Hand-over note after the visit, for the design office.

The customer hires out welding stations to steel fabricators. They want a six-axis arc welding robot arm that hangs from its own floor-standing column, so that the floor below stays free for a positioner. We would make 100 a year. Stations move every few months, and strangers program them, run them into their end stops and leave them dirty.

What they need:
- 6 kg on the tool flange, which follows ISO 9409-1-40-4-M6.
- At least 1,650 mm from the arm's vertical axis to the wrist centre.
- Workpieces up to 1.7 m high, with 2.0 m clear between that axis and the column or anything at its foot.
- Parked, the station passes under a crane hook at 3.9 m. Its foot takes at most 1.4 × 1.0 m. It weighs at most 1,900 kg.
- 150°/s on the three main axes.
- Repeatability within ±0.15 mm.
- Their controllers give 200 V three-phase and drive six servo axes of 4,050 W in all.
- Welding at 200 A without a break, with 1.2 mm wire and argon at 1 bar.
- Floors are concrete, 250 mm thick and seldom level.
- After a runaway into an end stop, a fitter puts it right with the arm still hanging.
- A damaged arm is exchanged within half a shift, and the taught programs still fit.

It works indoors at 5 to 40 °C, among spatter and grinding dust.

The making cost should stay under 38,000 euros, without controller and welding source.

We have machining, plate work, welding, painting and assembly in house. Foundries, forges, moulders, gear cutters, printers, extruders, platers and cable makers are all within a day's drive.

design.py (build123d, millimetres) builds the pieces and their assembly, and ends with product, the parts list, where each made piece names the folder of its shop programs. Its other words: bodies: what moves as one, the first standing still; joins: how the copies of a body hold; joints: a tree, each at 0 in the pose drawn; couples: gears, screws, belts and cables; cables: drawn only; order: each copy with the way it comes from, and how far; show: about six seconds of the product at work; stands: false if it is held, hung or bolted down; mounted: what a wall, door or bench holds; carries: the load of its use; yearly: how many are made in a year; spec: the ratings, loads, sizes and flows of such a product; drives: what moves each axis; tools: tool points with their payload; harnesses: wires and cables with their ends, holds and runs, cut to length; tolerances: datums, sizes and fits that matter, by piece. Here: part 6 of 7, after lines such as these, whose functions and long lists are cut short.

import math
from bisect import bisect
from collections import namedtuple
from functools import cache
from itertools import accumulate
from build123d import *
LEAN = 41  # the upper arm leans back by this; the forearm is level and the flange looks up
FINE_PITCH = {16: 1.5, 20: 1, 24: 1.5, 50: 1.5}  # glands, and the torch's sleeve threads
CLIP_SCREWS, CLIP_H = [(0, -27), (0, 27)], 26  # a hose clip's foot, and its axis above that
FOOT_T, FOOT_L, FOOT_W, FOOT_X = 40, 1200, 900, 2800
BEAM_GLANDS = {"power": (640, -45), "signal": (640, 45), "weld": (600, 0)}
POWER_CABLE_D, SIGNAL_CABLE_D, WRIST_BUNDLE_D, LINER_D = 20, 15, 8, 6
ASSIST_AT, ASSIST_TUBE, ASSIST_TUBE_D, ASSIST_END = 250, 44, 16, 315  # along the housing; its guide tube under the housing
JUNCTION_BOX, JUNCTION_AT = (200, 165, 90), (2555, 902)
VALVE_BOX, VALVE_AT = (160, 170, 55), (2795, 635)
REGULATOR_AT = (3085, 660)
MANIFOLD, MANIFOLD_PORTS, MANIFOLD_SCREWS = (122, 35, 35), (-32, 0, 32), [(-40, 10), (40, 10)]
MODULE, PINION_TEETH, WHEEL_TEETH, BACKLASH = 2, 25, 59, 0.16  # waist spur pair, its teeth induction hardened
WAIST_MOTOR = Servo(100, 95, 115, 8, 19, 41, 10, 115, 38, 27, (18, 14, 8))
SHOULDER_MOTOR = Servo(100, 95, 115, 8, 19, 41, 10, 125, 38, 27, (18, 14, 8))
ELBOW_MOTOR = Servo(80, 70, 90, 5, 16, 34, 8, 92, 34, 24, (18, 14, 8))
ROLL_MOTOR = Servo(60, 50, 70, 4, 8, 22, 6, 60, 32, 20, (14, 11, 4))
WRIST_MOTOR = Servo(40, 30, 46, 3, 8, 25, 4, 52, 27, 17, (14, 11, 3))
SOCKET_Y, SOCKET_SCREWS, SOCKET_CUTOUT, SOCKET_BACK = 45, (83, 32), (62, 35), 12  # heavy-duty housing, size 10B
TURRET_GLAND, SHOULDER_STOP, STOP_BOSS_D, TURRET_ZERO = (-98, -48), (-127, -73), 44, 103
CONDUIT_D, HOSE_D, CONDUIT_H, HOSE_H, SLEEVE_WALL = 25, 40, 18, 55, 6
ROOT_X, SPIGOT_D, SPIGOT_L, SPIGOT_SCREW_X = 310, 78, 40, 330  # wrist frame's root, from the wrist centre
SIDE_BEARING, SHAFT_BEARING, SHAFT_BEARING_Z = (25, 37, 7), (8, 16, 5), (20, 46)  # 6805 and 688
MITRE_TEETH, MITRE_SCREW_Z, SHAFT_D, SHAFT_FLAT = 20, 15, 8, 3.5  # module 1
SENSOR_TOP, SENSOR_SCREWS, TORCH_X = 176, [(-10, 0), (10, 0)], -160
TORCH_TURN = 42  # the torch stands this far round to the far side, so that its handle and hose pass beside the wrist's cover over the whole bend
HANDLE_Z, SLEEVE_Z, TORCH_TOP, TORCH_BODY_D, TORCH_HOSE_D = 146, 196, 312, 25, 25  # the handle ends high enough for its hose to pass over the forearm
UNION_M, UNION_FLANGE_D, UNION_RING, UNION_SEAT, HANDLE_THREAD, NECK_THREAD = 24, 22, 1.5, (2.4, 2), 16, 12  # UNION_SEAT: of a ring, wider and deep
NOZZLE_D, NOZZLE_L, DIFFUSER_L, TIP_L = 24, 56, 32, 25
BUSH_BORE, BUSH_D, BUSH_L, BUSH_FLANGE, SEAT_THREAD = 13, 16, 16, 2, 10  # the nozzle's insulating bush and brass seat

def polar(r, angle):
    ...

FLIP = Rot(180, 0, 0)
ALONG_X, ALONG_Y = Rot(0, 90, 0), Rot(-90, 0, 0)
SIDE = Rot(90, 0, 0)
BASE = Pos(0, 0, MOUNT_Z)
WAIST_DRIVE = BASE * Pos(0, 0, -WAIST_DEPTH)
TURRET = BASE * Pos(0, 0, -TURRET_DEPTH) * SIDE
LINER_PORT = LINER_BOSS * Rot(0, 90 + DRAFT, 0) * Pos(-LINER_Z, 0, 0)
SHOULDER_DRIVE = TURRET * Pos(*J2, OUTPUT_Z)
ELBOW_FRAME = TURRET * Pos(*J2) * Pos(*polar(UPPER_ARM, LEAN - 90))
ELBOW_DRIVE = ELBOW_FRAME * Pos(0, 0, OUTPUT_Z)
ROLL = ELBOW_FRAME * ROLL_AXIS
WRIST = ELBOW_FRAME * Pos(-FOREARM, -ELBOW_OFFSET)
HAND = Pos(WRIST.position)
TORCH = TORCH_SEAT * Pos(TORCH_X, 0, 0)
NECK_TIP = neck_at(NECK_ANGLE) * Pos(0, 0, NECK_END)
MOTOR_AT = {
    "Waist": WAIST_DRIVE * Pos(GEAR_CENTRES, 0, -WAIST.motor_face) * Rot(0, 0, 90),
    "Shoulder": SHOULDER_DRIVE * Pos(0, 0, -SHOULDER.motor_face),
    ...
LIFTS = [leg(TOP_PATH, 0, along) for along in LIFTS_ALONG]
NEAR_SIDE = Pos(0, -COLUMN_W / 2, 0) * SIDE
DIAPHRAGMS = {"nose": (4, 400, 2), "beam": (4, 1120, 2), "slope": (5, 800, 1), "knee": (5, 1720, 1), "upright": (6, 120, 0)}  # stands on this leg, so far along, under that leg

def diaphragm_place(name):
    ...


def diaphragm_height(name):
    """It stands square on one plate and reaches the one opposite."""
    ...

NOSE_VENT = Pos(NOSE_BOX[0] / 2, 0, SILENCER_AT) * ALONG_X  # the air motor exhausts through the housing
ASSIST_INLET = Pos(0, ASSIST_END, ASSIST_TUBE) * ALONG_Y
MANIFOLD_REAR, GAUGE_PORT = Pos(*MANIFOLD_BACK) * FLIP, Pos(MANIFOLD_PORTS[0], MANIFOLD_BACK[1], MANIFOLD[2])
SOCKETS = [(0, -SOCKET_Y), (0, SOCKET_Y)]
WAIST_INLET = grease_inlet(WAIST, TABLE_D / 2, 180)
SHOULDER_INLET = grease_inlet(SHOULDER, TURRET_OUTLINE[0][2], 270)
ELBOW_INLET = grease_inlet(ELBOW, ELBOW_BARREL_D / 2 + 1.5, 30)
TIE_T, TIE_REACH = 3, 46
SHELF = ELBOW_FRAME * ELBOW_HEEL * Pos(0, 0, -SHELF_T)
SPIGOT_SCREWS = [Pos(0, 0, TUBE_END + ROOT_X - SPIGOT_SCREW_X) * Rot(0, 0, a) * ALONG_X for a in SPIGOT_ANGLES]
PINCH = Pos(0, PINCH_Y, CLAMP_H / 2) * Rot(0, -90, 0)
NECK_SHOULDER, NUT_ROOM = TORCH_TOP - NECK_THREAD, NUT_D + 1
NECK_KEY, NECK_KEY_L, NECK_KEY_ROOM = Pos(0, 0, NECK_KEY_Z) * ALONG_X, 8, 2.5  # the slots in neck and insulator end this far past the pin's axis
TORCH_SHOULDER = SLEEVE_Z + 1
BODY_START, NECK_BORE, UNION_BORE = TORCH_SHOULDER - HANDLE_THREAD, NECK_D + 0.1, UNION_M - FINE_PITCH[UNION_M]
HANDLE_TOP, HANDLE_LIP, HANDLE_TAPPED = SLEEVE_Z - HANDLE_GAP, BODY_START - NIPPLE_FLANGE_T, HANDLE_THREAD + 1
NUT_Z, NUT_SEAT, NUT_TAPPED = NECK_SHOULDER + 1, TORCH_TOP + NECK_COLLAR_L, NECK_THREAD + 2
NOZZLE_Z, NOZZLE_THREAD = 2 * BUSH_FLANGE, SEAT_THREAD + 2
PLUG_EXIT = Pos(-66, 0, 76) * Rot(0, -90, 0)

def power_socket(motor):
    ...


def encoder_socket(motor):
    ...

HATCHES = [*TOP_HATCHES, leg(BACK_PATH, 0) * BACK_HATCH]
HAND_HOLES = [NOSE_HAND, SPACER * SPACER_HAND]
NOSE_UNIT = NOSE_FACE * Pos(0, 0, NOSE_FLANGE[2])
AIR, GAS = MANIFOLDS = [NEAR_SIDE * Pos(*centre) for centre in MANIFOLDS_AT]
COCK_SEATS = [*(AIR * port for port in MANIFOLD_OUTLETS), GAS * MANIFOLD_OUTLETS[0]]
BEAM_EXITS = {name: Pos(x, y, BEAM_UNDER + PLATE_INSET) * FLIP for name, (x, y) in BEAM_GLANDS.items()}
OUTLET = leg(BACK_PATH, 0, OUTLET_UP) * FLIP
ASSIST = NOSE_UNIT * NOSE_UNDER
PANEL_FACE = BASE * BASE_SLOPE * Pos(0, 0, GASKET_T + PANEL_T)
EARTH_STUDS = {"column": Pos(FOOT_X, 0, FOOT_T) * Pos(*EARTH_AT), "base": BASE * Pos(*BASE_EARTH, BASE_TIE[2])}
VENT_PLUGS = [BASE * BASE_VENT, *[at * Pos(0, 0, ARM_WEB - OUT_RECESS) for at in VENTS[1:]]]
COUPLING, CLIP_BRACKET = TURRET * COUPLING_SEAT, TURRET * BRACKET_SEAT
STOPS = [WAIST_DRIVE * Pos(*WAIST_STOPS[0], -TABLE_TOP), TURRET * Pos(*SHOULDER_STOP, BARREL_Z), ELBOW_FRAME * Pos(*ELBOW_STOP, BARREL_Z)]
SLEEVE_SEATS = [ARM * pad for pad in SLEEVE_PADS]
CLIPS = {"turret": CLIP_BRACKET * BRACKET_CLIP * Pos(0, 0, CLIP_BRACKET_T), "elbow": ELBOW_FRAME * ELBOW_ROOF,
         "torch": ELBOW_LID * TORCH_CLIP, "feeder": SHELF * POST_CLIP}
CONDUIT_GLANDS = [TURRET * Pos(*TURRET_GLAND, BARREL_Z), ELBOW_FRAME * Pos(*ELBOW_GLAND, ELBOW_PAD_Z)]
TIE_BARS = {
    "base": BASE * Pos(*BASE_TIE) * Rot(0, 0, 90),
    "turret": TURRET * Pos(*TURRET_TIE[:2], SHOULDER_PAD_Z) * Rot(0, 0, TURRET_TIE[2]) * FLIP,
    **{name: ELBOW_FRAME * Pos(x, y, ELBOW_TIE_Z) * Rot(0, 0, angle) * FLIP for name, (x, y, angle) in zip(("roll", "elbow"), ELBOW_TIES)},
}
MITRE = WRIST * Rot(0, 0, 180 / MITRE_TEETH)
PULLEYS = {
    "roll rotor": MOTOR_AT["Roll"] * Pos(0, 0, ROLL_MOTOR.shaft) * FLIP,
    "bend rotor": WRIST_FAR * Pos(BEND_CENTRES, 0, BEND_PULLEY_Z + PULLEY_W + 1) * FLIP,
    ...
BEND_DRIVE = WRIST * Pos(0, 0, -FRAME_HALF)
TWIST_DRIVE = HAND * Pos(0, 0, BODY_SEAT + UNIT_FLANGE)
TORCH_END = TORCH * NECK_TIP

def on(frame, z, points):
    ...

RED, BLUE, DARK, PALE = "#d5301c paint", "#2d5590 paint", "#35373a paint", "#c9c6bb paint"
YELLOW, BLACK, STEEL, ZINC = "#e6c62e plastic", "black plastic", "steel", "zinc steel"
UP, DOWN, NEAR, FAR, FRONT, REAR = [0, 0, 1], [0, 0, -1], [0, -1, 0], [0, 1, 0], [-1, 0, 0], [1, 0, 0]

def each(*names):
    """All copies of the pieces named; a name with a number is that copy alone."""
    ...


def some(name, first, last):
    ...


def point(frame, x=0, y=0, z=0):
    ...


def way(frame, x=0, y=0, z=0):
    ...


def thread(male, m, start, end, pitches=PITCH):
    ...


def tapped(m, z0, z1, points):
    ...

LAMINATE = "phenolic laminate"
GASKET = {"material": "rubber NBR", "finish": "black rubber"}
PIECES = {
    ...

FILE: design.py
    "Flange lip seal": {"bought": "shaft seal DIN 3760 50x62x7 NBR with dust lip", "finish": "black rubber", "material": "rubber NBR", "grams": 12},
    "Side bearing outer ring": {"bought": "sealed ball bearing 6805-2RS C3", "finish": STEEL, "material": "bearing steel 100Cr6", "grams": 14},
    "Side bearing inner ring": {"bought": "sealed ball bearing 6805-2RS C3", "finish": STEEL, "material": "bearing steel 100Cr6", "grams": 8},
    "Bend trunnion": {"folder": "bend_trunnion", "material": "steel C45", "finish": STEEL},
    "Twist carrier": {"folder": "twist_carrier", "material": "steel C45", "finish": STEEL},
    "Trunnion shim": {"folder": "trunnion_shim", "material": "steel DC01", "finish": STEEL},
    "Carrier shim": {"folder": "carrier_shim", "material": "steel DC01", "finish": STEEL},
    "Carrier screw": {"bought": "ISO4762 M3x10 with thread lock"},
    "Mitre shaft": {"folder": "mitre_shaft", "material": "alloy steel 42CrMo4", "finish": STEEL},
    "Mitre gear": {"bought": "hardened bevel gear, module 1, 20 teeth, bore 8", "finish": STEEL, "material": "case-hardening steel 16MnCr5", "grams": 16,
                   "threads": [thread(False, 3, (8, 0, MITRE_SCREW_Z), (4, 0, MITRE_SCREW_Z))]},
    "Mitre set screw": {"bought": "ISO4026 M3x4 with thread lock"},
    "Shaft bearing outer ring": {"bought": "sealed ball bearing 688-2RS, radial play MC5", "finish": STEEL, "material": "bearing steel 100Cr6", "grams": 2.7},
    "Shaft bearing inner ring": {"bought": "sealed ball bearing 688-2RS, radial play MC5", "finish": STEEL, "material": "bearing steel 100Cr6", "grams": 1.3},
    "Bearing spacer": {"folder": "bearing_spacer", "material": "free-cutting steel 11SMnPb30", "finish": STEEL},
    "Wrist cover": {"folder": "wrist_cover", "material": "aluminium A356", "finish": RED},
    "Wrist gasket": {"folder": "wrist_gasket", **GASKET},
    "Far wrist cover": {"folder": "far_wrist_cover", "material": "aluminium A356", "finish": RED},
    "Far wrist gasket": {"folder": "far_wrist_gasket", **GASKET},
    "Wrist cover screw": {"bought": "ISO4762 M4x30"},
    "Tool flange": {"folder": "tool_flange", "material": "alloy steel 42CrMo4", "finish": STEEL},
    "Flange dowel": {"bought": "ISO2338 4x8"},
    "Tool flange screw": {"bought": "ISO4762 M4x16 with thread lock"},
    "Tool pin": {"bought": "ISO2338 6x10"},
    "Shock sensor": {"bought": "torch shock sensor 24 V, normally closed", "finish": "aluminium", "material": "aluminium 6061-T6", "grams": 420,
                     "threads": tapped(5, SENSOR_TOP, SENSOR_TOP - 13, [polar(x, -TORCH_TURN) for x, _ in SENSOR_SCREWS])},
    "Sensor screw": {"bought": "ISO4762 M6x16"},
    "Torch arm": {"folder": "torch_arm", "material": "aluminium 6061-T6", "finish": RED},
    "Torch arm screw": {"bought": "ISO4762 M5x35"},
    "Torch dowel": {"bought": "ISO2338 4x12"},
    "Torch diamond pin": {"bought": "diamond locating pin 4 x 12, shank p6, head e7", "finish": STEEL, "material": "case-hardening steel 16MnCr5", "grams": 1},
    "Torch key pin": {"bought": "ISO2338 3x10"},
    "Torch clamp": {"folder": "torch_clamp", "material": "aluminium 6061-T6", "finish": RED},
    "Torch clamp screw": {"bought": "ISO4762 M5x25"},
    "Pinch screw": {"bought": "ISO4762 M5x20"},
    "Torch insulator": {"folder": "torch_insulator", "material": LAMINATE, "finish": "white plastic"},
    "Torch body": {"folder": "torch_body", "material": "brass C360", "finish": "brass",
                   "threads": [thread(True, UNION_M, (0, 0, z0), (0, 0, z1), FINE_PITCH) for z0, z1 in ((TORCH_SHOULDER - 3, BODY_START), (NECK_SHOULDER + 3, TORCH_TOP))]},
    "Neck key pin": {"bought": "ISO2338 3x8"},
    "Torch hose nipple": {"bought": "flanged crimp nipple 12 for a torch hose", "finish": "brass", "material": "brass C360", "grams": 48},
    "Nipple O-ring": {"bought": "ORING 12x1.5"},
    "Torch handle": {"folder": "torch_handle", "material": LAMINATE, "finish": BLACK, "threads": [thread(False, UNION_M, (0, 0, HANDLE_TOP), (0, 0, HANDLE_TOP - HANDLE_TAPPED), FINE_PITCH)]},
    "Neck collar": {"folder": "neck_collar", "material": "brass C360", "finish": "brass"},
    "Neck nut": {"folder": "neck_nut", "material": LAMINATE, "finish": BLACK, "threads": [thread(False, UNION_M, (0, 0, NUT_Z), (0, 0, NUT_Z + NUT_TAPPED), FINE_PITCH)]},
    "Neck O-ring": {"bought": "ORING 16x1.5"},  # in FKM, for the heat of the neck
    "Torch neck": {"folder": "torch_neck", "material": "copper", "finish": "copper", "threads": [thread(False, 10, NECK_TIP.position, (NECK_TIP * Pos(0, 0, -16)).position)]},
    "Neck jacket": {"bought": "silicone-coated glass sleeving 16 x 2, 260 degrees C", "finish": "dark grey plastic", "material": "silicone", "grams": 20},
    "Kink guard": {"bought": "kink guard for a 25 mm torch hose", "finish": "black rubber", "material": "rubber", "grams": 7},
    "Gas diffuser": {"bought": "gas diffuser M10 for M6 tips, with insulated nozzle seat M20 x 1", "grams": 33, "material": "brass C360",
                     "finish": "brass", "threads": [thread(True, 10, (0, 0, -3), (0, 0, -13)), thread(False, 6, (0, 0, DIFFUSER_L), (0, 0, DIFFUSER_L - 10))]},
    "Contact tip": {"bought": "contact tip M6 x 33 for 1.2 mm wire", "grams": 10, "material": "copper", "finish": "copper", "threads": [thread(True, 6, (0, 0, -2), (0, 0, -8))]},
    "Nozzle bush": {"bought": "gas diffuser M10 for M6 tips, with insulated nozzle seat M20 x 1", "grams": 3, "material": LAMINATE, "finish": "white plastic"},
    "Nozzle seat": {"bought": "gas diffuser M10 for M6 tips, with insulated nozzle seat M20 x 1", "grams": 13, "material": "brass C360",
                    "finish": "brass", "threads": [thread(True, 20, (0, 0, -2), (0, 0, -SEAT_THREAD), FINE_PITCH)]},
    "Gas nozzle": {"bought": "conical gas nozzle 15 x 52, M20 x 1", "grams": 64, "material": "copper",
                   "finish": "copper", "threads": [thread(False, 20, (0, 0, NOZZLE_Z), (0, 0, NOZZLE_Z + NOZZLE_THREAD), FINE_PITCH)]},
}

FEEDER_PARTS = ["Wire feeder", "Feeder drive plate", "Feeder rolls", "Feeder pressure arms", "Feeder block"]
BODIES = {
    "frame": each("Foot plate", "Near upright side", "Far upright side", "Jib side", "Far jib side", "Top plate", "Under plate", "Back plate", "Front plate", "Nose plate",
        "Beam diaphragm", "Slope diaphragm", "Knee diaphragm", "Upright diaphragm", "Foot gusset", "Nose pad", "Spacer top", "Spacer tube",
        "Spacer foot", "Spacer gusset", "Anchor", "Spacer stud", "Spacer nut", "Spacer lock nut", "Service cover", "Service cover screw", "Nose bar",
        "Nose flange", "Nose housing", "Nose end", "Nose flange screw", "Wire inlet", "Wire assist", "Wire assist screw",
        "Silencer", "Nose plug", "Nose housing screw", "Guide grommet", "Assist insulator", "Assist bush", "Lifting pad", "Lifting plug", "Hose gland nut",
        "Pendant hook", "Hook cheek", "Hook screw", "Junction box", "Valve box", "Gas regulator", "Fitting screw", "Manifold", "Manifold screw", "Manifold plug",
        "Port plug", "Air gauge", "Hose cock", "Hose tail", "Power cable gland", "Signal cable gland", "Hose gland", "Outlet grommet",
        "Earth stud", "Base", "Base bolt", "Base lid", "Base lid screw", "Connector plate", "Connector plate screw", "Base socket", "Base plug",
        "Socket screw", "Tie bar-1", *some("Tie bar screw", 1, 2), "Waist reducer output", "Waist output screw", "Waist cable tube", "Tube O-ring",
        "Cable tube screw", "Base dowel", "Base diamond pin", "Lid gasket", "Connector gasket", "Hose hanger", "Hanger clip", "Hanger clip screw",
        "Hand hole cover", "Hand hole screw", "Cable funnel-1", "Upper funnel screw", "Stop plate", "Stop plate screw", "Vent plug-1", "Vent O-ring-1"),
    "turret": each("Tie bar-2", *some("Tie bar screw", 3, 4), "Waist reducer case", "Waist O-ring", "Waist lip seal", "Waist case screw", "Turntable",
        "Waist stator", "Waist brake", "Waist encoder", "Waist motor screw", "Motor O-ring", "Waist stop pin", "Waist stop screw",
        *some("Grease nipple", 1, 2), "Cable funnel-2", "Lower funnel screw", "Turret", "Type plate", "Turret dowel", "Turret diamond pin", "Turret screw",
        "Shoulder reducer case", "Shoulder O-ring", "Shoulder lip seal", "Shoulder case screw", "Shoulder stator", "Shoulder brake",
        "Shoulder encoder", "Shoulder motor screw", "Stop pin", "Shoulder stop buffer", "Stop screw-1", "Conduit gland-1", "Board tray", "Tray screw", "Board standoff",
        "Encoder board", "Board screw", "Turret gasket", "Turret cover", "Turret cover screw", "Hose coupling", "Liner gland", "Hose clip-1", *some("Hose clip screw", 1, 4),
        "Clip bracket", "Turret clip screw"),
    "elbow": each(*some("Tie bar", 3, 4), *some("Tie bar screw", 5, 8), "Grease nipple-3", "Stop screw-2", "Conduit gland-2",
        "Elbow stop pin", "Elbow stop buffer", "Elbow gasket",
        *some("Hose clip", 2, 3), *some("Hose clip screw", 5, 6), "Post clip screw", "Elbow housing", "Elbow reducer case", "Elbow O-ring",
        "Elbow lip seal", "Elbow case screw", "Elbow stator", "Elbow brake", "Elbow encoder", "Elbow motor screw", "Elbow cover", "Elbow cover screw",
        "Torch hose clip", "Torch hose clip screw", "Feeder shelf", "Shelf screw", "Feeder insulator", *FEEDER_PARTS, "Feeder bush", "Feeder screw",
        "Roll stator", "Roll brake", "Roll encoder", "Roll motor screw", "Roll motor bracket", "Roll bracket screw",
        "Roll belt", "Roll housing", "Roll housing screw", "Roll reducer case", "Roll case screw", "Roll bearing outer ring"),
    "waist input": each("Waist reducer input", "Waist wheel", "Waist wheel screw"),
    "waist rotor": each("Waist pinion", "Pinion set screw", "Waist rotor"),
    "upper arm": each("Shoulder reducer output", "Shoulder output washer", "Shoulder output screw", "Upper arm", "Shoulder cap", "Shoulder cap screw", "Core plug",
        "Sleeve saddle", "Hose sleeve", "Sleeve cap", "Sleeve bush", "Sleeve screw", "Sleeve insert", "Sleeve cap screw",
        "Elbow reducer output", "Elbow output washer", "Elbow output screw", *some("Vent plug", 2, 3), *some("Vent O-ring", 2, 3)),
    "shoulder rotor": each("Shoulder reducer input", "Shoulder rotor"),
    "elbow rotor": each("Elbow reducer input", "Elbow rotor"),
    "roll rotor": each("Roll rotor", "Pulley-1", "Pulley set screw-1"),
    "bend rotor": each("Pulley-2", "Pulley set screw-2", "Bend rotor"),
    "twist rotor": each("Pulley-3", "Pulley set screw-3", "Twist rotor"),
    "bend input": each("Pulley-4", "Pulley set screw-4", "Bend wave generator", "Bend shaft", "Shaft bearing inner ring-5", "Pilot bearing inner ring"),
    "mitre shaft": each("Pulley-5", "Pulley set screw-5", "Mitre shaft-1", "Mitre gear-1", "Mitre set screw-1", *some("Shaft bearing inner ring", 1, 2)),
    "roll input": each("Roll pulley", "Roll pulley set screw", "Roll wave generator"),
    "forearm": each("Roll reducer output", "Roll output screw", "Roll bearing inner ring", "Roll cable tube", "Forearm tube", "Spigot screw", "Wrist frame",
        "Wrist cable bush", "Bend stator", "Bend brake", "Bend encoder", "Bend motor screw", "Twist stator", "Twist brake", "Twist encoder",
        "Twist motor screw", "Wrist motor plate", "Motor plate screw", "Bend belt", "Twist belt", "Bend reducer case", "Bend case screw",
        "Side bearing inner ring", "Bend trunnion", *some("Carrier screw", 1, 2), *some("Shaft bearing outer ring", 1, 2), "Bearing spacer-1",
        "Trunnion shim", "Bend bearing plate", "Shaft bearing outer ring-5", "Wrist gasket", "Wrist cover", "Far wrist gasket", "Far wrist cover", "Wrist cover screw"),
    "wrist": each("Bend reducer output", "Twist reducer case", "Bend output screw", "Twist case screw", "Wrist body", "Side bearing outer ring", "Twist carrier",
        *some("Carrier screw", 3, 6), *some("Shaft bearing outer ring", 3, 4), "Bearing spacer-2", "Wrist grease plug", "Flange lip seal",
        "Carrier shim", "Pilot bearing outer ring"),
    "flange": each("Twist reducer output", "Tool flange", "Tool flange screw", "Tool pin", "Shock sensor", "Sensor screw", "Torch arm", "Torch arm screw",
        "Torch clamp", "Torch clamp screw", "Pinch screw", "Torch insulator", "Torch body", "Torch hose nipple", "Torch handle", "Torch neck",
        "Gas diffuser", "Contact tip", "Nozzle bush", "Nozzle seat", "Gas nozzle", "Flange dowel", "Torch dowel", "Torch diamond pin", "Torch key pin",
        "Neck key pin", "Neck collar", "Neck nut", "Neck O-ring", "Neck jacket", "Nipple O-ring", "Kink guard"),
    "twist input": each("Twist wave generator", "Mitre shaft-2", "Mitre gear-2", "Mitre set screw-2", *some("Shaft bearing inner ring", 3, 4)),
}

# ---- Joins: the steelwork is MAG welded
SIDES = {"jib": each("Jib side", "Far jib side"), "upright": each("Near upright side", "Far upright side")}
SKIN_PLATES = each("Foot plate", "Back plate", "Top plate", "Nose plate", "Under plate", "Front plate")  # round the box, each welded to the next
WELDS = [
    *[(plate, side) for plate in each("Top plate", "Under plate", "Nose plate", "Nose pad") for side in SIDES["jib"]],
    *[(plate, side) for plate in each("Back plate", "Front plate", "Foot plate") for side in SIDES["upright"]],
    *zip(SIDES["jib"], SIDES["upright"]),
    *[(plate, other) for plate in each("Beam diaphragm", "Slope diaphragm", "Knee diaphragm") for other in (*SIDES["jib"], "Under plate-1", "Top plate-1")],
    *[("Upright diaphragm-1", other) for other in (*SIDES["upright"], "Front plate-1", "Back plate-1")],
    *zip(SKIN_PLATES, SKIN_PLATES[1:] + SKIN_PLATES[:1]), *[(pad, "Top plate-1") for pad in each("Lifting pad", "Hose hanger")],
    *[(gusset_copy, other) for k, gusset_copy in enumerate(each("Foot gusset")) for other in ("Foot plate-1", SIDES["upright"][k // 3])],
    *[(plate, "Spacer tube-1") for plate in each("Spacer top", "Spacer foot", "Spacer gusset")],
    *[(plate, "Spacer top-1") for plate in each("Spacer gusset")],
    ("Nose bar-1", "Nose plate-1"), ("Nose housing-1", "Nose flange-1"), ("Nose end-1", "Nose housing-1"), *[(cheek, "Pendant hook-1") for cheek in each("Hook cheek")],
]
# Bought seals, dowels and rubber bushes are drawn without their oversize, and the standoffs without their clinching heads
PRESSED = [
    ("Waist lip seal-1", "Turntable-1"), ("Shoulder lip seal-1", "Turret-1"), ("Elbow lip seal-1", "Elbow housing-1"), ("Core plug-1", "Upper arm-1"),
    *[(pin, "Turntable-1") for pin in each("Turret dowel", "Turret diamond pin")], *[(standoff, "Board tray-1") for standoff in each("Board standoff")],
    ("Wrist cable bush-1", "Wrist frame-1"), ("Shaft bearing inner ring-5", "Bend shaft-1"), ("Pilot bearing inner ring-1", "Bend shaft-1"),
    *[(f"Shaft bearing inner ring-{k + 1}", f"Mitre shaft-{k // 2 + 1}") for k in range(4)],
    ("Tool pin-1", "Tool flange-1"), ("Flange dowel-1", "Tool flange-1"), ("Flange lip seal-1", "Wrist body-1"), ("Nose plug-1", "Nose housing-1"),
    *[(pin, "Spacer foot-1") for pin in each("Base dowel", "Base diamond pin")],
    *zip(each("Shoulder stop buffer", "Elbow stop buffer"), each("Stop pin", "Elbow stop pin")),
    *[(insert, f"Hose sleeve-{k // 4 + 1}") for k, insert in enumerate(each("Sleeve insert"))],
    *[(pin, "Torch arm-1") for pin in each("Torch dowel", "Torch diamond pin")], ("Torch key pin-1", "Torch clamp-1"),
    ("Torch body-1", "Torch insulator-1"), ("Neck key pin-1", "Torch body-1"), ("Kink guard-1", "Torch handle-1"), ("Neck jacket-1", "Torch neck-1"),
    ("Gas diffuser-1", "Nozzle bush-1"), ("Nozzle seat-1", "Nozzle bush-1"),
]
# Slip fits with retaining compound, and the self-adhesive type plate
BONDED = [
    ("Roll bearing inner ring-1", "Forearm tube-1"), ("Roll bearing outer ring-1", "Roll housing-1"), ("Roll cable tube-1", "Roll reducer output-1"),
    ("Side bearing outer ring-1", "Wrist body-1"), ("Shaft bearing outer ring-5", "Bend bearing plate-1"), ("Type plate-1", "Turret-1"),
    *zip(each("Mitre gear"), each("Mitre shaft")), ("Bend wave generator-1", "Bend shaft-1"), ("Twist wave generator-1", "Mitre shaft-2"),
    *[(f"Shaft bearing outer ring-{k + 1}", ("Bend trunnion-1", "Twist carrier-1")[k // 2]) for k in range(4)],
]
JOINS = [
    *[[a, b, how] for how, pairs in (("weld", WELDS), ("press", PRESSED), ("glue", BONDED)) for a, b in pairs],
    ["Torch clamp-1", "Torch insulator-1", "clamp"],
    ["Torch neck-1", "Neck collar-1", "solder"],  # silver brazed with a flame, in the jig that sets every neck to one tool point
    *[[plug, socket, "press"] for plug, socket in zip(each("Base plug"), each("Base socket"))],  # pushed in, and locked by the socket's two levers
]




def hinge(name, parent, child, frame, axis, limits=None):
    return {"name": name, "type": "hinge", "on": parent, "moves": child, "at": point(frame), "axis": axis, **({"range": limits} if limits else {})}


def spindle(name, parent, frame, axis):
    return hinge(name, parent, name, frame, axis)


JOINTS = [
    hinge("waist", "frame", "turret", WAIST_DRIVE, UP, [-170, 170]),
    hinge("shoulder", "turret", "upper arm", SHOULDER_DRIVE, FAR, [LEAN - 90, LEAN + 155]),
    hinge("elbow", "upper arm", "elbow", ELBOW_DRIVE, NEAR, [LEAN - 85, LEAN + 190]),
    hinge("roll", "elbow", "forearm", ROLL, FRONT, [-190, 190]),
    hinge("bend", "forearm", "wrist", WRIST, NEAR, [90 - 140, 90 + 140]),
    hinge("twist", "wrist", "flange", TWIST_DRIVE, UP, [-400, 400]),
    spindle("waist input", "turret", WAIST_DRIVE, UP),
    spindle("waist rotor", "turret", MOTOR_AT["Waist"], UP),
    spindle("shoulder rotor", "turret", MOTOR_AT["Shoulder"], FAR),
    spindle("elbow rotor", "elbow", MOTOR_AT["Elbow"], NEAR),
    spindle("roll input", "elbow", ROLL, FRONT),
    spindle("roll rotor", "elbow", MOTOR_AT["Roll"], FRONT),
    spindle("bend input", "forearm", BEND_DRIVE, NEAR),
    spindle("bend rotor", "forearm", MOTOR_AT["Bend"], NEAR),
    spindle("twist input", "wrist", TWIST_DRIVE, UP),
    spindle("mitre shaft", "wrist", PULLEYS["mitre shaft"], NEAR),
    spindle("twist rotor", "forearm", MOTOR_AT["Twist"], NEAR),
]


def reducer(follows, drive, ratio, *parts):
    return {"follows": follows, "drive": drive, "ratio": ratio, "between": each(*parts), "unit": True}


COUPLES = [
    reducer("waist input", "waist", 59, "Waist reducer input", "Waist reducer output"),
    {"follows": "waist rotor", "drive": "waist input", "ratio": -WHEEL_TEETH / PINION_TEETH, "between": each("Waist pinion", "Waist wheel")},
    reducer("shoulder rotor", "shoulder", 141, "Shoulder reducer input", "Shoulder reducer output"),
    reducer("elbow rotor", "elbow", -121, "Elbow reducer input", "Elbow reducer output"),
    reducer("roll input", "roll", -50, "Roll wave generator", "Roll reducer output"),
    {"follows": "roll rotor", "drive": "roll input", "between": ["Pulley-1", "Roll pulley-1"], "belt": "Roll belt-1"},
    reducer("bend input", "bend", -80, "Bend wave generator", "Bend reducer output"),
    {"follows": "bend rotor", "drive": "bend input", "between": ["Pulley-2", "Pulley-4"], "belt": "Bend belt-1"},
    reducer("twist input", "twist", -50, "Twist wave generator", "Twist reducer output"),
    {"follows": "mitre shaft", "drive": "twist input", "ratio": -1, "between": each("Mitre gear")},
    {"follows": "twist rotor", "drive": "mitre shaft", "between": ["Pulley-3", "Pulley-5"], "belt": "Twist belt-1"},  # it also turns by the bend's angle
]

# Rated and peak torque: the lesser of motor x ratio x 0.85 and what the reducer bears
DRIVES = [{"joint": axis.lower(), "by": each(f"{axis} stator", f"{axis} rotor"), "rated": rated, "peak": peak, "speed": speed, "brake": True, **more}
          for axis, rated, peak, speed, more in (("Waist", 480, 1400, 170, {}), ("Shoulder", 610, 1800, 170, {}), ("Elbow", 245, 610, 175, {}),
                                                 ("Roll", 25, 56, 370, {}), ("Bend", 15, 29, 370, {}), ("Twist", 11, 23, 600, {"with": "bend"}))]


# ---- Order of assembly


def start(*names):
    return {"put": each(*names)}


def put(side, travel, *names):
    """side: a direction, or a frame from whose +z the pieces come."""
    return {"put": each(*names), "from": way(side, z=1) if isinstance(side, Location) else side, "travel": travel}


def wind(name):
    return {"put": each(name), "in_place": "wound"}


def thread_on(name, core):
    return {"put": each(name), "along": core}


def group(name, *steps):
    return {"group": name, "steps": list(steps)}


def motor_parts(axis):
    return [f"{axis} {part}" for part in ("stator", "rotor", "brake", "encoder")]


def cycloid_parts(axis):
    return [f"{axis} reducer {part}" for part in ("case", "output", "input")]


def wave_parts(axis):
    return [f"{axis} reducer case", f"{axis} reducer output", f"{axis} wave generator"]


def flat_unit_steps(side, axis):
    """The wave generator is fixed on its shaft first, and the rest of the unit slides over it."""
    *rest, generator = wave_parts(axis)
    return [put(side, 50, generator), put(side, 50, *rest)]


def bearing(name, k=1):
    return [f"{name} bearing {part} ring-{k}" for part in ("inner", "outer")]


def pulley_steps(body):
    k, frame = list(PULLEYS).index(body) + 1, PULLEYS[body]
    return [put(frame * FLIP if "rotor" in body else frame, 20, f"Pulley-{k}"), put(frame * ALONG_X, 20, f"Pulley set screw-{k}")]


def belt_motor(axis, plate):
    frame = MOTOR_AT[axis]
    return group(f"{axis.lower()} motor", start(*motor_parts(axis)), put(frame, 40, plate), put(frame * FLIP, 130, f"{axis} motor screw"), *pulley_steps(f"{axis.lower()} rotor"))


def stop_steps(frame, name, screw):
    return [put(frame, 55, f"@{name}"), put(frame, 70, screw)]


def mitre_cartridge(name, k, frame, housing, shim_piece):
    inward = frame * FLIP
    return group(name, start(f"Mitre shaft-{k}"), put(inward, 60, *bearing("Shaft", 2 * k)), put(inward, 60, f"Bearing spacer-{k}"),
                 put(inward, 40, *bearing("Shaft", 2 * k - 1)), put(frame, 60, housing), put(inward, 50, shim_piece),
                 put(inward, 30, f"Mitre gear-{k}"), put(frame * ALONG_X, 20, f"Mitre set screw-{k}"))


ORDER = [
    start("Foot plate"), put(UP, 100, "Far upright side"), put(FAR, 100, "Far jib side"),
    *[put(NEAR, 500, plate) for plate in ("Front plate", "Back plate", "Under plate", "Top plate", "Nose plate")],
    put(NEAR, 500, "Beam diaphragm", "Slope diaphragm", "Knee diaphragm", "Upright diaphragm"), put(NEAR, 500, "Lifting pad", "Hose hanger"),
    put(NEAR, 300, "Near upright side"), put(NEAR, 100, "Jib side-1"),
    put(NEAR, 250, *some("Foot gusset", 1, 3)), put(FAR, 250, *some("Foot gusset", 4, 6)), put(DOWN, 50, "Nose pad"), put(FRONT, 100, "Nose bar"),
    group("spacer", start("Spacer top"), put(DOWN, 50, "Spacer tube"), put(DOWN, 280, "Spacer gusset"), put(DOWN, 50, "Spacer foot"), put(REAR, 30, "Hose gland-2"),
          {"put": ["Hose gland nut-2"], "path": [[-110, 0, 0], [0, 0, -160]]}, put(DOWN, 30, "Base dowel", "Base diamond pin")),
    group("nose unit", start("Nose flange"), put(NOSE_UNIT, 30, "Nose housing"), put(NOSE_UNIT, 30, "Nose end"),
          put(NOSE_UNIT * NOSE_VENT, 20, "Silencer"), put(NEAR, 20, "Nose plug", "Nose housing screw"), put(ASSIST, 20, "Assist insulator"), put(ASSIST, 60, "Wire assist"),
          put(ASSIST, 90, "Assist bush"), put(ASSIST, 90, "Wire assist screw"), put(ASSIST * ASSIST_INLET, 30, "Wire inlet")),
    put(UP, 80, "Anchor"), put(DOWN, 50, "Spacer stud"), put(DOWN, 130, "@spacer"), put(DOWN, 90, "Spacer nut"), put(DOWN, 70, "Spacer lock nut"),
    *[put(at * FLIP, 30, plug) for at, plug in zip(LIFTS, each("Lifting plug"))],
    put(FAR, 280, "Hanger clip"), put(FAR, 280, "Hanger clip screw"), put(NOSE_UNIT, 30, "Guide grommet"), put(NOSE_UNIT, 50, "@nose unit"), put(NOSE_UNIT, 40, "Nose flange screw"),
    put(DOWN, 40, "Power cable gland", "Signal cable gland", "Hose gland-1"), {"put": ["Hose gland nut-1"], "path": [[0, 0, 60], [160, 0, 0], [0, 0, 400]]},
    group("hook", start("Pendant hook"), put(NEAR, 20, "Hook cheek-1"), put(FAR, 20, "Hook cheek-2")),
    put(FRONT, 40, "@hook"), {"put": each("Hook screw"), "path": [[-30, 0, 0], [0, 0, 80]]}, put(NEAR, 30, "Junction box", "Valve box", "Gas regulator"), put(NEAR, 110, "Fitting screw"),
    *[group(name, start(f"Manifold-{k}"), put(FRONT, 20, f"Manifold plug-{k}"), put(FAR, 20, f"Hose tail-{k}"), put(DOWN, 20, *ports))
      for k, name, ports in ((1, "air manifold", some("Hose cock", 1, 3)), (2, "gas manifold", ["Hose cock-4", *some("Port plug", 1, 2)]))],
    put(NEAR, 60, "@air manifold"), put(NEAR, 60, "@gas manifold"), put(NEAR, 60, "Manifold screw"), put(NEAR, 20, "Air gauge", "Port plug-3"),
    put(OUTLET, 30, "Outlet grommet"), put(UP, 20, "Earth stud-1"),
    # On the bench: the drives
    group("waist reducer", start(*cycloid_parts("Waist")), put(DOWN, 40, "Waist O-ring"), put(DOWN, 20, "Waist wheel"), put(DOWN, 30, "Waist wheel screw")),
    group("shoulder reducer", start(*cycloid_parts("Shoulder")), put(FAR, 60, "Shoulder O-ring")),
    group("elbow reducer", start(*cycloid_parts("Elbow")), put(FAR, 60, "Elbow O-ring")),
    group("waist motor", start(*motor_parts("Waist")), put(UP, 50, "Waist pinion"), put(REAR, 50, "Pinion set screw")),
    belt_motor("Roll", "Roll motor bracket"), belt_motor("Bend", "Wrist motor plate-1"), belt_motor("Twist", "Wrist motor plate-2"),
    group("board", start("Board tray"), put(NEAR, 20, "Board standoff"), put(FAR, 20, "Encoder board"), put(FAR, 30, "Board screw")),
    group("connector panel", start("Connector plate"), put(PANEL_FACE, 30, "Base socket"), put(PANEL_FACE, 40, "Socket screw")),
    group("shoulder stop", start("Stop pin"), put(NEAR, 25, "Shoulder stop buffer")),
    group("elbow stop", start("Elbow stop pin"), put(NEAR, 25, "Elbow stop buffer")),
    *[group(f"sleeve {k}", start(f"Hose sleeve-{k}"), put(NEAR, 20, *some("Sleeve insert", 4 * k - 3, 4 * k))) for k in (1, 2)],
    # The wrist and the forearm; both mitre cartridges are a sliding fit, and come out again until their shims give the mesh
    mitre_cartridge("trunnion", 1, MITRE, "Bend trunnion", "Trunnion shim"), mitre_cartridge("twist cartridge", 2, HAND, "Twist carrier", "Carrier shim"),
    group("bend unit", start("Bend shaft"), put(NEAR, 50, *bearing("Shaft", 5)), put(FAR, 30, "Bend bearing plate"), *flat_unit_steps(NEAR, "Bend"),
          put(NEAR, 20, *bearing("Pilot"))),
    group("flange", start("Tool flange"), put(DOWN, 20, "Flange dowel"), put(UP, 20, "Tool pin")),
    group("wrist", start("Wrist frame"), put(FRONT, 100, "Wrist body"), put(FAR, 40, "@bend unit"), put(FAR, 40, "Bend case screw"),
          put(NEAR, 100, "Bend output screw"), {"put": bearing("Side"), "path": [[0, -SIDE_BEARING[2] - 1, 0], [-70, 0, 0]]},
          put(REAR, 20, "Wrist grease plug-1"), put(FRONT, 20, "Wrist grease plug-2"),
          put(UP, 100, "@twist cartridge"), put(UP, 70, *some("Carrier screw", 3, 6)), put(NEAR, 60, "@trunnion"), put(NEAR, 30, *some("Carrier screw", 1, 2)),
          *flat_unit_steps(UP, "Twist"), put(UP, 50, "Twist case screw"), put(UP, 20, "Flange lip seal"), put(UP, 30, "@flange"), put(UP, 30, "Tool flange screw"),
          *pulley_steps("bend input"), *pulley_steps("mitre shaft"), put(REAR, 70, "Wrist cable bush"),
          put(FAR, 130, "@bend motor"), put(FAR, 40, *some("Motor plate screw", 1, 4)), put(NEAR, 130, "@twist motor"), put(NEAR, 40, *some("Motor plate screw", 5, 8)),
          wind("Bend belt"), wind("Twist belt")),
    group("roll unit", start(*wave_parts("Roll")), put(FRONT, 90, "Roll cable tube")),
    group("forearm", start("Forearm tube"), put(REAR, 80, *bearing("Roll")), put(REAR, 30, "@roll unit"), put(REAR, 90, "Roll output screw"), put(REAR, 150, "Roll housing"),
          put(REAR, 50, "Roll case screw"), put(REAR, 30, "Roll pulley"), put(NEAR, 60, "Roll pulley set screw")),
    # The elbow
    group("elbow", start("Elbow housing"), put(NEAR, 80, "Elbow lip seal"), put(NEAR, 90, "@elbow reducer"), put(NEAR, 50, "Elbow case screw"),
          put(FAR, 160, *motor_parts("Elbow")), put(FAR, 170, "Elbow motor screw"),
          put(FRONT, 90, "@forearm"), put(FRONT, 40, "Roll housing screw"), put(FAR, 170, "@roll motor"), put(FAR, 170, "Roll bracket screw"), wind("Roll belt"),
          put(FAR, 140, "Tie bar-3", "Tie bar-4"), put(FAR, 150, *some("Tie bar screw", 5, 8)),
          put(FRONT, 60, "@wrist"), *[put(ROLL * at, 30, f"Spigot screw-{k + 1}") for k, at in enumerate(SPIGOT_SCREWS)],
          put(NEAR, 60, "Conduit gland-2"), *stop_steps(STOPS[2], "elbow stop", "Stop screw-2"),
          put(ELBOW_DRIVE * ELBOW_INLET, 20, "Grease nipple-3"),
          put(CLIPS["elbow"], 20, "Hose clip-2"), put(CLIPS["elbow"], 60, *some("Hose clip screw", 5, 6))),
    # The arm, from the waist outward
    group("cable tube", start("Waist cable tube"), put(DOWN, 110, "Tube O-ring")),
    group("upper arm", start("Upper arm"), put(FAR, 30, "Core plug"), put(FAR, 20, *some("Vent O-ring", 2, 3))),
    group("base", start("Base"), put(DOWN, 40, "Vent O-ring-1"), put(VENT_PLUGS[0], 20, "Vent plug-1")),
    group("arm", start("Turntable"), put(UP, 80, "Waist lip seal"), put(UP, 80, "@waist reducer"), put(UP, 60, "Waist case screw"), put(UP, 120, "@cable tube"),
          put(UP, 20, "Cable tube screw"), put(UP, 20, "Cable funnel-1"), put(UP, 20, "Upper funnel screw"), put(DOWN, 20, "Cable funnel-2"), put(DOWN, 20, "Lower funnel screw"),
          put(DOWN, 20, "Motor O-ring"), put(DOWN, 60, "@waist motor"), put(DOWN, 200, "Waist motor screw"), put(DOWN, 20, "Turret dowel", "Turret diamond pin"),
          put(WAIST_DRIVE * WAIST_INLET, 20, "Grease nipple-1"), put(DOWN, 200, "Turret"), put(UP, 130, "Turret screw"), put(UP, 55, "Waist stop pin"), put(UP, 80, "Waist stop screw"),
          put(UP, 50, "@base"), put(UP, 130, "Waist output screw"), put(FAR, 80, "Stop plate"), put(DOWN, 50, "Stop plate screw"),
          put(UP, 60, "Tie bar-1"), put(UP, 60, *some("Tie bar screw", 1, 2)),
          put(UP, 60, "Earth stud-2"), put(PANEL_FACE, 20, "Connector gasket"), put(PANEL_FACE, 40, "@connector panel"), put(PANEL_FACE, 40, "Connector plate screw"),
          put(NEAR, 130, "Shoulder lip seal"), put(NEAR, 140, "@shoulder reducer"), put(NEAR, 90, "Shoulder case screw"),
          put(FAR, 170, *motor_parts("Shoulder")), put(FAR, 210, "Shoulder motor screw"), put(FAR, 200, "Tie bar-2"), put(FAR, 200, *some("Tie bar screw", 3, 4)),
          put(SHOULDER_DRIVE * SHOULDER_INLET, 20, "Grease nipple-2"),
          put(COUPLING, 40, "Clip bracket"), put(COUPLING, 60, *some("Hose clip screw", 3, 4)), put(TURRET * LINER_PORT, 30, "Liner gland"),
          put(COUPLING, 40, "Hose clip-1"), put(COUPLING, 60, "Turret clip screw"), put(FAR, 130, "@board"), put(FAR, 130, "Tray screw"),
          put(NEAR, 60, "Conduit gland-1"), *stop_steps(STOPS[1], "shoulder stop", "Stop screw-1"),
          put(NEAR, 70, "@upper arm"), put(NEAR, 140, "Shoulder output washer"), put(NEAR, 140, "Shoulder output screw"), put(NEAR, 140, *some("Vent plug", 2, 3)),
          put(NEAR, 30, "Shoulder cap"), put(NEAR, 30, "Shoulder cap screw"),
          put(FAR, 70, "@elbow"), put(NEAR, 130, "Elbow output washer"), put(NEAR, 130, "Elbow output screw"), put(NEAR, 30, "Sleeve saddle"),
          put(NEAR, 30, "@sleeve 1"), put(NEAR, 30, "@sleeve 2"), put(NEAR, 60, "Sleeve bush"), put(NEAR, 70, "Sleeve screw"),
          put(NEAR, 40, "Wrist gasket-1"), put(NEAR, 40, "Wrist cover-1"), put(NEAR, 50, *some("Wrist cover screw", 1, 5)),
          put(FAR, 40, "Far wrist gasket"), put(FAR, 40, "Far wrist cover"), put(FAR, 50, *some("Wrist cover screw", 6, 10)),
          put(FAR, 80, "Elbow gasket"), put(FAR, 80, "Elbow cover"), put(FAR, 80, "Elbow cover screw"),
          put(NEAR, 20, "Type plate"), put(UP, 20, "Lid gasket"), put(UP, 20, "Base lid"), put(UP, 20, "Base lid screw")),
    put(DOWN, 50, "@arm"), *[{"put": [f"Base bolt-{k}", f"Base bolt-{k + 2}"], "path": [[0, 0, -55], [0, y, 0]]} for k, y in ((1, 400), (2, -400))],
    put(PANEL_FACE, 30, "Base plug"),
    # The welding equipment
    put(COUPLING, 40, "Hose coupling"), put(COUPLING, 60, *some("Hose clip screw", 1, 2)),
    group("feeder", start("Feeder shelf"), put(CLIPS["feeder"], 20, "Hose clip-3"), put(CLIPS["feeder"], 60, "Post clip screw"), put(SHELF, 20, "Feeder insulator"),
          {"put": each(*FEEDER_PARTS), "path": [[3 * v for v in way(SHELF, z=1)], [0, 180, 0]]}, put(SHELF, 80, "Feeder bush"), put(SHELF, 80, "Feeder screw")),
    {"put": ["@feeder"], "path": [[10 * v for v in way(SHELF, z=-1)], [300 * v for v in way(SHELF, x=1)]]}, put(SHELF * FLIP, 40, "Shelf screw"),
    put(FAR, 20, "Torch hose clip"), put(FAR, 50, "Torch hose clip screw"),
    put(NEAR, 30, "Sleeve cap"), put(NEAR, 40, "Sleeve cap screw"), put(FAR, 110, "Turret gasket"), put(FAR, 110, "Turret cover"), put(FAR, 110, "Turret cover screw"),
    group("holder", start("Torch arm"), put(DOWN, 20, "Torch dowel-1", "Torch diamond pin-1"), put(UP, 20, "Torch dowel-2", "Torch diamond pin-2")),
    group("clamp", start("Torch clamp"), put(DOWN, 20, "Torch key pin")),
    put(UP, 20, "Shock sensor"), put(UP, 90, "Sensor screw"), put(UP, 30, "@holder"), put(UP, 50, "Torch arm screw"),
    group("torch", start("Torch body"), put(TORCH * NECK_KEY, 20, "Neck key pin"), put(DOWN, 160, "Torch insulator"), put(UP, 70, "@clamp"), put(TORCH * PINCH, 30, "Pinch screw")),
    {"put": ["@torch"], "path": [[0, 0, 8], [80 * v for v in way(TORCH, x=-1)]]}, put(UP, 60, "Torch clamp screw"),
    group("neck", start("Torch neck"), put(DOWN, 50, "Neck collar"), put(DOWN, 50, "Neck O-ring"), thread_on("Neck nut", "Torch neck-1"), thread_on("Neck jacket", "Torch neck-1"),
          put(TORCH_END, 20, "Gas diffuser", "Nozzle bush", "Nozzle seat"), put(TORCH_END, 20, "Contact tip"), put(TORCH_END, 70, "Gas nozzle")),
    put(UP, 50, "@neck"),
    # Guard and handle go over the torch hose on the bench, and the nipple is crimped on in front of them; then it is plugged in, and the handle screwed home
    group("hose end", start("Torch handle"), put(DOWN, 30, "Kink guard"), put(UP, 50, "Torch hose nipple"), put(UP, 30, "Nipple O-ring")),
    put(DOWN, 30, "@hose end"),
    *[step for k, at in enumerate(HAND_HOLES) for step in (put(at, 30, f"Hand hole cover-{k + 1}"), put(at, 30, *some("Hand hole screw", 4 * k + 1, 4 * k + 4)))],
    *[step for k, hatch in enumerate(HATCHES) for step in (put(hatch, 30, f"Service cover-{k + 1}"), put(hatch, 30, *some("Service cover screw", 4 * k + 1, 4 * k + 4)))],
]

# ---- Wiring. The controller and the welding source stand in cabinets of their own; their cables come up inside the column.
# Rails:    200 V three-phase from six servo stages (7.7, 9, 4.1, 1.5, 1.1 and 1.1 A at most without end), each through the power cable to its motor
#           24 V, 3 A from six brake outputs, through the power cable; a brake holds when its output is off
#           5 V (5.2 at the controller), 0.55 A through the signal cable to the encoder board and on to the six encoders, whose data pairs go back to the servo stages
#           3.6 V from the cell on the encoder board to the encoders' turn counters
#           welding current, 225 A without end or 290 A at 60 %, from the source through the hose package and the feeder to the torch; it returns by the work's own lead
#           42 V, 2.4 A for the feeder's motor and 24 V for its gas valve, from the source's feeder board through the package's control cable
# Wire:     drum (left out), inlet on the nose, wire assist, one unbroken liner down the waist axis and along the arm, feeder, torch hose, neck liner, contact tip
# Gas:      regulator, gas manifold, hose packages, the feeder's valve, torch hose, neck, diffuser, nozzle
# Air:      air manifold to the wire assist, the valve box and the fixture; blow-through air from the source's valve to the torch
# Earth:    the power socket's own leading contact, spliced to the six motors' earths and to a stud in the base; the encoder screens go through pins of their own
# Fuses and overload trips for all rails are in the cabinets.
# Stopping: the buttons on the pendant and the cabinet, and the shock sensor's closed contact (by the torch hose and the control cable),
#           lie in the safety board's circuit, which drops the servo contactor and the brake outputs.
Circuit = namedtuple("Circuit", "motor gauge amps brake_amps")
WIRED = {"Waist": Circuit(WAIST_MOTOR, 16, 7.7, 0.8), "Shoulder": Circuit(SHOULDER_MOTOR, 16, 9, 0.8), "Elbow": Circuit(ELBOW_MOTOR, 20, 4.1, 0.42),
         "Roll": Circuit(ROLL_MOTOR, 24, 1.5, 0.36), "Bend": Circuit(WRIST_MOTOR, 24, 1.1, 0.3), "Twist": Circuit(WRIST_MOTOR, 24, 1.1, 0.3)}
BASE_SOCKETS = dict(zip(("power", "signal"), on(PANEL_FACE, 0, SOCKETS)))


def via(frame, *points):
    return [point(frame, *p) for p in points]


def end(copy, by, frame, z=0, **more):
    return {"on": copy, "by": by, "at": point(frame, z=z), "out": way(frame, z=1), "row": way(frame, y=1), **more}


def open_end(frame, z):
    return {"by": "open", "at": point(frame, z=z), "out": way(frame, z=-1)}


def earthed(name):
    frame = EARTH_STUDS[name]
    return {"on": f"Earth stud-{list(EARTH_STUDS).index(name) + 1}", "by": "ring M6", "at": point(frame, z=4), "out": way(frame, x=1), "row": way(frame, z=1)}


def held(copy, frame, z=0):
    return {"by": copy, "at": point(frame, z=z), "along": way(frame, z=1)}


def tied(name, bundle_d):
    frame = TIE_BARS[name]
    return {"tie": f"Tie bar-{list(TIE_BARS).index(name) + 1}", "at": point(frame, TIE_REACH, 0, TIE_T + bundle_d / 2), "along": way(frame, y=1)}


def fork(frame, at, along):
    return {"at": point(frame, *at), "along": way(frame, *along)}


def sleeves(piece, height):
    return {f"sleeve {k + 1}": held(f"{piece}-{k + 1}", at * Pos(0, 0, height) * ALONG_X) for k, at in enumerate(SLEEVE_SEATS)}


def motor_ends(axis):
    motor, frame = WIRED[axis].motor, MOTOR_AT[axis]
    more = {"keyed": "numbered sleeve, and a branch that reaches one socket", **({"fitted_in_place": True} if axis in ("Elbow", "Roll") else {})}
    return {f"{axis} power": end(f"{axis} stator-1", "Mini-Fit 2x3" if motor.side > 60 else "Micro-Fit 2x3", frame * power_socket(motor), **more),
            f"{axis} encoder": end(f"{axis} encoder-1", "DF11 2x4", frame * encoder_socket(motor), **more)}


def motor_wires(k, axis, first, last):
    """first, last: an end, and how many of its pins come before this motor's."""
    _, gauge, amps, brake_amps = WIRED[axis]
    cores = [("U", gauge, "red", amps), ("V", gauge, "white", amps), ("W", gauge, "black", amps), ("PE", gauge, "green-yellow", 0),
             ("BRAKE", 24, "yellow", brake_amps), ("RETURN", 24, "blue", brake_amps)]
    wires = [[f"{net}{k + 1}", *(f"{name}.{before + pin}" for name, before in (first, last)), f"AWG{size} {colour} PTFE flex 600 V", load]
             for pin, (net, size, colour, load) in enumerate(cores, 1)]
    wires[3][:2] = "PE", "earths.1" if first[0] == "power" else wires[3][1]
    return wires


def screened_cable(cores, first, last):
    """Three pairs and the screen's drain wire; first, last as for a motor's wires."""
    return {"kind": "3x2x0.08 screened robot cable with drain wire", "d": 3.5, "from": first[0], "to": last[0],
            "cores": [[net, str(first[1] + pin), str(last[1] + pin), colour, load] for pin, (net, colour, load) in enumerate(cores, 1)]}


def encoder_cores(k):
    return [("+5V", "red", 0.09), ("VBAT", "orange", 0), (f"D{k + 1}P", "blue", 0.02), ("SCREEN", "bare", 0),
            ("GND", "black", 0.09), ("GND", "brown", 0), (f"D{k + 1}N", "violet", 0.02)]


def trunk_cores(k):
    """Three thin cables bear the waist's twist better than one thick one; each serves two axes."""
    return [("VIN", "red", 0.19), ("GND", "black", 0.19), (f"D{2 * k + 1}P", "blue", 0.02), (f"D{2 * k + 1}N", "violet", 0.02),
            (f"D{2 * k + 2}P", "orange", 0.02), (f"D{2 * k + 2}N", "brown", 0.02), ("SCREEN", "bare", 0)]


# The wrist's wires pass through the roll belt, so they part at two plug pairs under the elbow cover: the belt comes off over them, and the forearm unplugs
WRIST_AXES = ["Bend", "Twist"]
WRIST_PLUGS = {"power": ("Micro-Fit 2x6", (-96, -92, -104)), "encoder": ("DF11 2x7", (-68, -92, -104))}


def wrist_plug(kind, side, **more):
    by, at = WRIST_PLUGS[kind]
    return {"by": by, "body": "elbow", "at": point(ELBOW_FRAME, *at), "out": way(ELBOW_FRAME, y=side), "row": way(ELBOW_FRAME, x=1), "fitted_in_place": True, **more}


def arm_end(axis, kind):
    return (f"wrist {kind}", {"power": 6, "encoder": 7}[kind] * WRIST_AXES.index(axis)) if axis in WRIST_AXES else (f"{axis} {kind}", 0)


ARM_HARNESS = {
    "name": "Arm", "after": "Sleeve saddle-1",
    "ends": {
        **{name: end(f"Base socket-{k + 1}", "lead", frame * FLIP, SOCKET_BACK, pitch=0.3) for k, (name, frame) in enumerate(BASE_SOCKETS.items())},
        **{name: plug for axis in WIRED if axis not in WRIST_AXES for name, plug in motor_ends(axis).items()},
        **{f"wrist {kind}": wrist_plug(kind, 1, mates=f"Wrist.wrist {kind}") for kind in WRIST_PLUGS},
        **{f"J{k}": {"board": "Encoder board-1", "ref": f"J{k}", "keyed": "numbered sleeve"} for k in range(1, 8)},
        "earth": earthed("base"), "socket earth": end("Base socket-1", "ferrule", BASE_SOCKETS["power"] * FLIP * Pos(-24, 0), SOCKET_BACK),
        "earths": {"by": "splice", **fork(BASE, (135, 15, -30), (0, 1, 0))},
    },
    "holds": {
        "base": tied("base", 13), "turret": tied("turret", 13), "elbow": tied("elbow", 11),
        "gland 1": held("Conduit gland-1", CONDUIT_GLANDS[0], 10), **sleeves("Hose sleeve", CONDUIT_H), "gland 2": held("Conduit gland-2", CONDUIT_GLANDS[1], 10),
        "turret fork": fork(TURRET, (-10, -190, -70), (0, 1, -2)), "shoulder fork": fork(TURRET, (-35, -185, -115), (-1, -1, -1)),
        "waist fork": fork(TURRET, (55, -135, -105), (1, 0, 0)), "board fork": fork(TURRET, (100, -130, -112), (1, 0, 0)),
        "elbow fork": fork(ELBOW_FRAME, (-82, -36, -68), (0, -1, -2)),
    },
    "runs": [
        ["power", 140, "base"], ["signal", 140, "base"], ["base", 68, "earths"], ["earths", 70, "earth"], ["earths", 130, "socket earth"],
        {"via": ["base", 476, *via(BASE, (40, -3, -45), (13, -6, -100), (14, 2, -200)), *via(TURRET, (0, -190, 4)), "turret"], "cover": "braid"},
        ["turret", 150, *via(TURRET, (-82, -231, -20), (-45, -222, -50)), "turret fork"],
        ["turret fork", 57, "shoulder fork"], ["shoulder fork", 60, "Shoulder power"], ["shoulder fork", 88, "Shoulder encoder"],
        ["turret fork", 95, "waist fork"], ["waist fork", 65, "Waist power"], ["waist fork", 70, "Waist encoder"], ["waist fork", 48, "board fork"],
        *[["board fork", length, f"J{k + 1}"] for k, length in enumerate((47, 67, 45, 66, 51, 75, 66))],
        {"via": ["turret fork", 350, *via(TURRET, (-45, -135, -100), (-88, -70, -70), (*TURRET_GLAND, 20)), "gland 1"], "cover": "braid"},
        {"via": ["gland 1", 540, *via(TURRET, (-108, -66, 215), (-135, -140, 275), (-115, -205, 262), (-65, -228, 240)), "sleeve 1", 240, "sleeve 2",
                 720, *via(ELBOW_FRAME, (-15, 80, 270), (-35, 0, 340), (-115, -38, 340), (-165, -42, 220)), "gland 2"], "cover": "conduit 18"},
        ["gland 2", 130, *via(ELBOW_FRAME, (-165, -36, 25), (-145, -22, 2)), "elbow"], ["elbow", 95, *via(ELBOW_FRAME, (-80, -22, -22)), "elbow fork"],
        ["elbow fork", 55, "Elbow power"], ["elbow fork", 74, "Elbow encoder"], ["elbow fork", 55, "Roll power"], ["elbow fork", 80, "Roll encoder"],
        ["elbow fork", 68, "wrist power"], ["elbow fork", 72, "wrist encoder"],
    ],
    "wires": [*[wire for k, axis in enumerate(WIRED) for wire in motor_wires(k, axis, ("power", 6 * k), arm_end(axis, "power"))],
              *[["PE", "earths.1", f"{name}.1", "AWG14 green-yellow PTFE flex 600 V"] for name in ("socket earth", "earth")]],
    "cables": [
        *[screened_cable(encoder_cores(k), (f"J{k + 1}", 0), arm_end(axis, "encoder")) for k, axis in enumerate(WIRED)],
        *[screened_cable(trunk_cores(k), ("signal", 7 * k), ("J7", 7 * k)) for k in range(3)],
    ],
}
# The slit bush closes round this harness on the bench, before the motors go in; its tail is drawn through the forearm as the wrist is offered up
WRIST_HARNESS = {
    "name": "Wrist", "after": "Wrist cable bush-1",
    "ends": {**{f"wrist {kind}": wrist_plug(kind, -1, mates=f"Arm.wrist {kind}", after="Spigot screw-6") for kind in WRIST_PLUGS}, **motor_ends("Bend"), **motor_ends("Twist")},
    "holds": {"roll": {**tied("roll", 8), "after": "Spigot screw-6"}, "bush": held("Wrist cable bush-1", WRIST * ALONG_X, ROOT_X - 6), "wrist fork": fork(WRIST, (282, 0, 0), (-1, 0, 0))},
    "runs": [
        *[{"via": [f"wrist {kind}", length, *via(ELBOW_FRAME, (-55, -135, -88), (-35, -134, -40)), "roll"], "cover": "braid"}
          for kind, length in (("power", 205), ("encoder", 195))],
        {"via": ["roll", 680, *via(ROLL, (0, 0, -60), (0, 0, 10)), "bush"], "cover": "braid"},
        ["bush", 22, "wrist fork"], ["wrist fork", 36, "Twist power"], ["wrist fork", 62, *via(WRIST, (267, 0, -22)), "Twist encoder"],
        ["wrist fork", 135, *via(WRIST, (245, -26, 0), (200, -26, -4)), "Bend power"], ["wrist fork", 148, *via(WRIST, (245, 26, 12), (205, 26, 35)), "Bend encoder"],
    ],
    "wires": [wire for k, axis in enumerate(WRIST_AXES, 4) for wire in motor_wires(k, axis, arm_end(axis, "power"), (f"{axis} power", 0))],
    "cables": [screened_cable(encoder_cores(k), arm_end(axis, "encoder"), (f"{axis} encoder", 0)) for k, axis in enumerate(WRIST_AXES, 4)],
}


def through_the_diaphragms(side, low, first=1):
    """side and low place a cable in their holes."""
    return [point(diaphragm_place(name), 0, side, diaphragm_height(name) / 2 - low) for name in list(DIAPHRAGMS)[first:]]


def to_the_outlet(side):
    return [point(OUTLET, 500, -side, -420), point(OUTLET, 60, -side, -200)]


def outlet_end(side, up):
    return open_end(OUTLET * Pos(up, -side), 230)


def supply_cable(k, name, kind, d, amps):
    """From a plug on the base up into the beam, and down the column toward the controller."""
    y = BEAM_GLANDS[name][1]
    plug = end(f"Base socket-{k}", "heavy-duty", BASE_SOCKETS[name] * PLUG_EXIT, drawn=f"Base plug-{k}", amps=10, fitted_in_place=True, keyed="coding pins")
    return {"name": f"{name.title()} cable", "after": "Base plug-1", "ends": {"plug": plug, "controller": outlet_end(0.8 * y, -10)},
            "holds": {"gland": held(f"{name.title()} cable gland-1", BEAM_EXITS[name], 8)},
            "runs": [["plug", 556, [426, y, 2715], [550, y, 2860], "gland", 4660, [690, y, 3175], *through_the_diaphragms(0.8 * y, 20), *to_the_outlet(0.8 * y), "controller"]],
            "cables": [{"kind": kind, "d": d, "from": "plug", "to": "controller", "amps": amps}]}


def hose(kind, d, first, last, **more):
    return {"kind": kind, "d": d, "from": first, "to": last, **more}


def package(first, last, gas):
    """Four welding leads of 16 mm2, thin enough for the waist's twist, share the current and lose 19 W a metre; the gas hose has ends of its own."""
    return [*[hose("welding robot cable 16 mm2", 8.8, first, last, amps=225 / 4) for _ in range(4)], hose("control robot cable", 7, first, last, amps=2.4),
            hose("PTFE air hose", 4, first, last), hose("PTFE gas hose", 6, *gas)]


def clipped(k, name):
    return held(f"Hose clip-{k}", CLIPS[name] * Pos(0, 0, CLIP_H) * ALONG_X)


def coupled(copy, frame, z):
    return end(copy, "fitting", frame, z, fitted_in_place=True)


def line(name, kind, d, first, last, length, *points):
    return {"name": name, "ends": {"a": first, "b": last}, "runs": [["a", length, *points, "b"]], "cables": [{"kind": kind, "d": d, "from": "a", "to": "b"}]}


def to_the_floor(name, kind, d, first, length):
    """Down the column's side and away over the foot plate."""
    x, y, _ = first["at"]
    return line(name, kind, d, first, open_end(Pos(x, -FOOT_W / 2, FOOT_T + d) * SIDE, 40), length, [x, y - 40, 200])


COCKS = [coupled(f"Hose cock-{k + 1}", seat, 40) for k, seat in enumerate(COCK_SEATS)]
AIR_TAIL, GAS_TAIL = (coupled(f"Hose tail-{k + 1}", at * MANIFOLD_REAR, 40) for k, at in enumerate(MANIFOLDS))
ASSIST_WIRE, ASSIST_AIR = (coupled("Wire assist-1", ASSIST * Pos(x, 0, ASSIST_TUBE) * SIDE, 30) for x in (-4, 4))
VALVE_TOP = NEAR_SIDE * Pos(*VALVE_AT) * Pos(40, VALVE_BOX[1] / 2 - 2, MANIFOLD[2] / 2) * ALONG_Y
VALVE_BOTTOM = NEAR_SIDE * Pos(*VALVE_AT) * Pos(0, 2 - VALVE_BOX[1] / 2, 20) * SIDE
JUNCTION_BOTTOM = NEAR_SIDE * Pos(*JUNCTION_AT) * Pos(0, 2 - JUNCTION_BOX[1] / 2, 30) * SIDE
SENSOR_LEAD = Pos(0, 0, 128) * ALONG_X
REGULATOR = NEAR_SIDE * Pos(*REGULATOR_AT)
HARNESSES = [
    *[to_the_floor(f"Fixture cable {k + 1}", "control cable", 16, end("Junction box-1", "lead", JUNCTION_BOTTOM * Pos(x, 0)), 890) for k, x in enumerate((-60, -25))],
    line("Valve hose", "black rubber air hose", 14, COCKS[0], coupled("Valve box-1", VALVE_TOP, 0), 149),
    to_the_floor("Clamp hose", "black rubber air hose", 10, coupled("Valve box-1", VALVE_BOTTOM * Pos(40, 0), 0), 630),
    to_the_floor("Valve cable", "control cable", 8, end("Valve box-1", "lead", VALVE_BOTTOM * Pos(-40, 0)), 630),
    *[to_the_floor(name, "black rubber air hose", 14, COCKS[k], 930) for k, name in ((1, "Fixture air hose"), (2, "Air supply hose"))],
    {**line("Assist air hose", "PU air hose", 6, ASSIST_AIR, AIR_TAIL, 4600, *through_the_diaphragms(70, 40, 0), [2850, 0, 1050]), "after": "Outlet grommet-1"},
    line("Assist loop", "white PU air hose", 6, coupled("Wire assist-1", ASSIST * Pos(0, 120, ASSIST_TUBE), ASSIST_TUBE_D / 2),
         coupled("Wire assist-1", ASSIST * Pos(0, ASSIST_AT - 50, 62) * Rot(43, 0, 0), 0), 165, point(ASSIST, 0, 135, 118)),
    to_the_floor("Gas supply hose", "black rubber gas hose", 12, coupled("Gas regulator-1", REGULATOR * Pos(0, 0, MANIFOLD[2] / 2) * SIDE, 88), 650),
    line("Gas hose", "black rubber gas hose", 12, COCKS[3], coupled("Gas regulator-1", REGULATOR * Pos(0, 0, 35) * Rot(0, 0, 135) * ALONG_X, 23), 202),
    {"name": "Earth lead", "ends": {"stud": earthed("column"), "bar": open_end(EARTH_STUDS["column"] * Pos(0, 0, 5) * ALONG_X, 140)},
     "runs": [["stud", 130, "bar"]], "wires": [["PE", "stud.1", "bar.1", "10 mm2 green-yellow"]]},
    ARM_HARNESS,
    WRIST_HARNESS,
    supply_cable(1, "power", "screened motor cable", POWER_CABLE_D, 9),
    supply_cable(2, "signal", "screened encoder cable", SIGNAL_CABLE_D, 0.55),
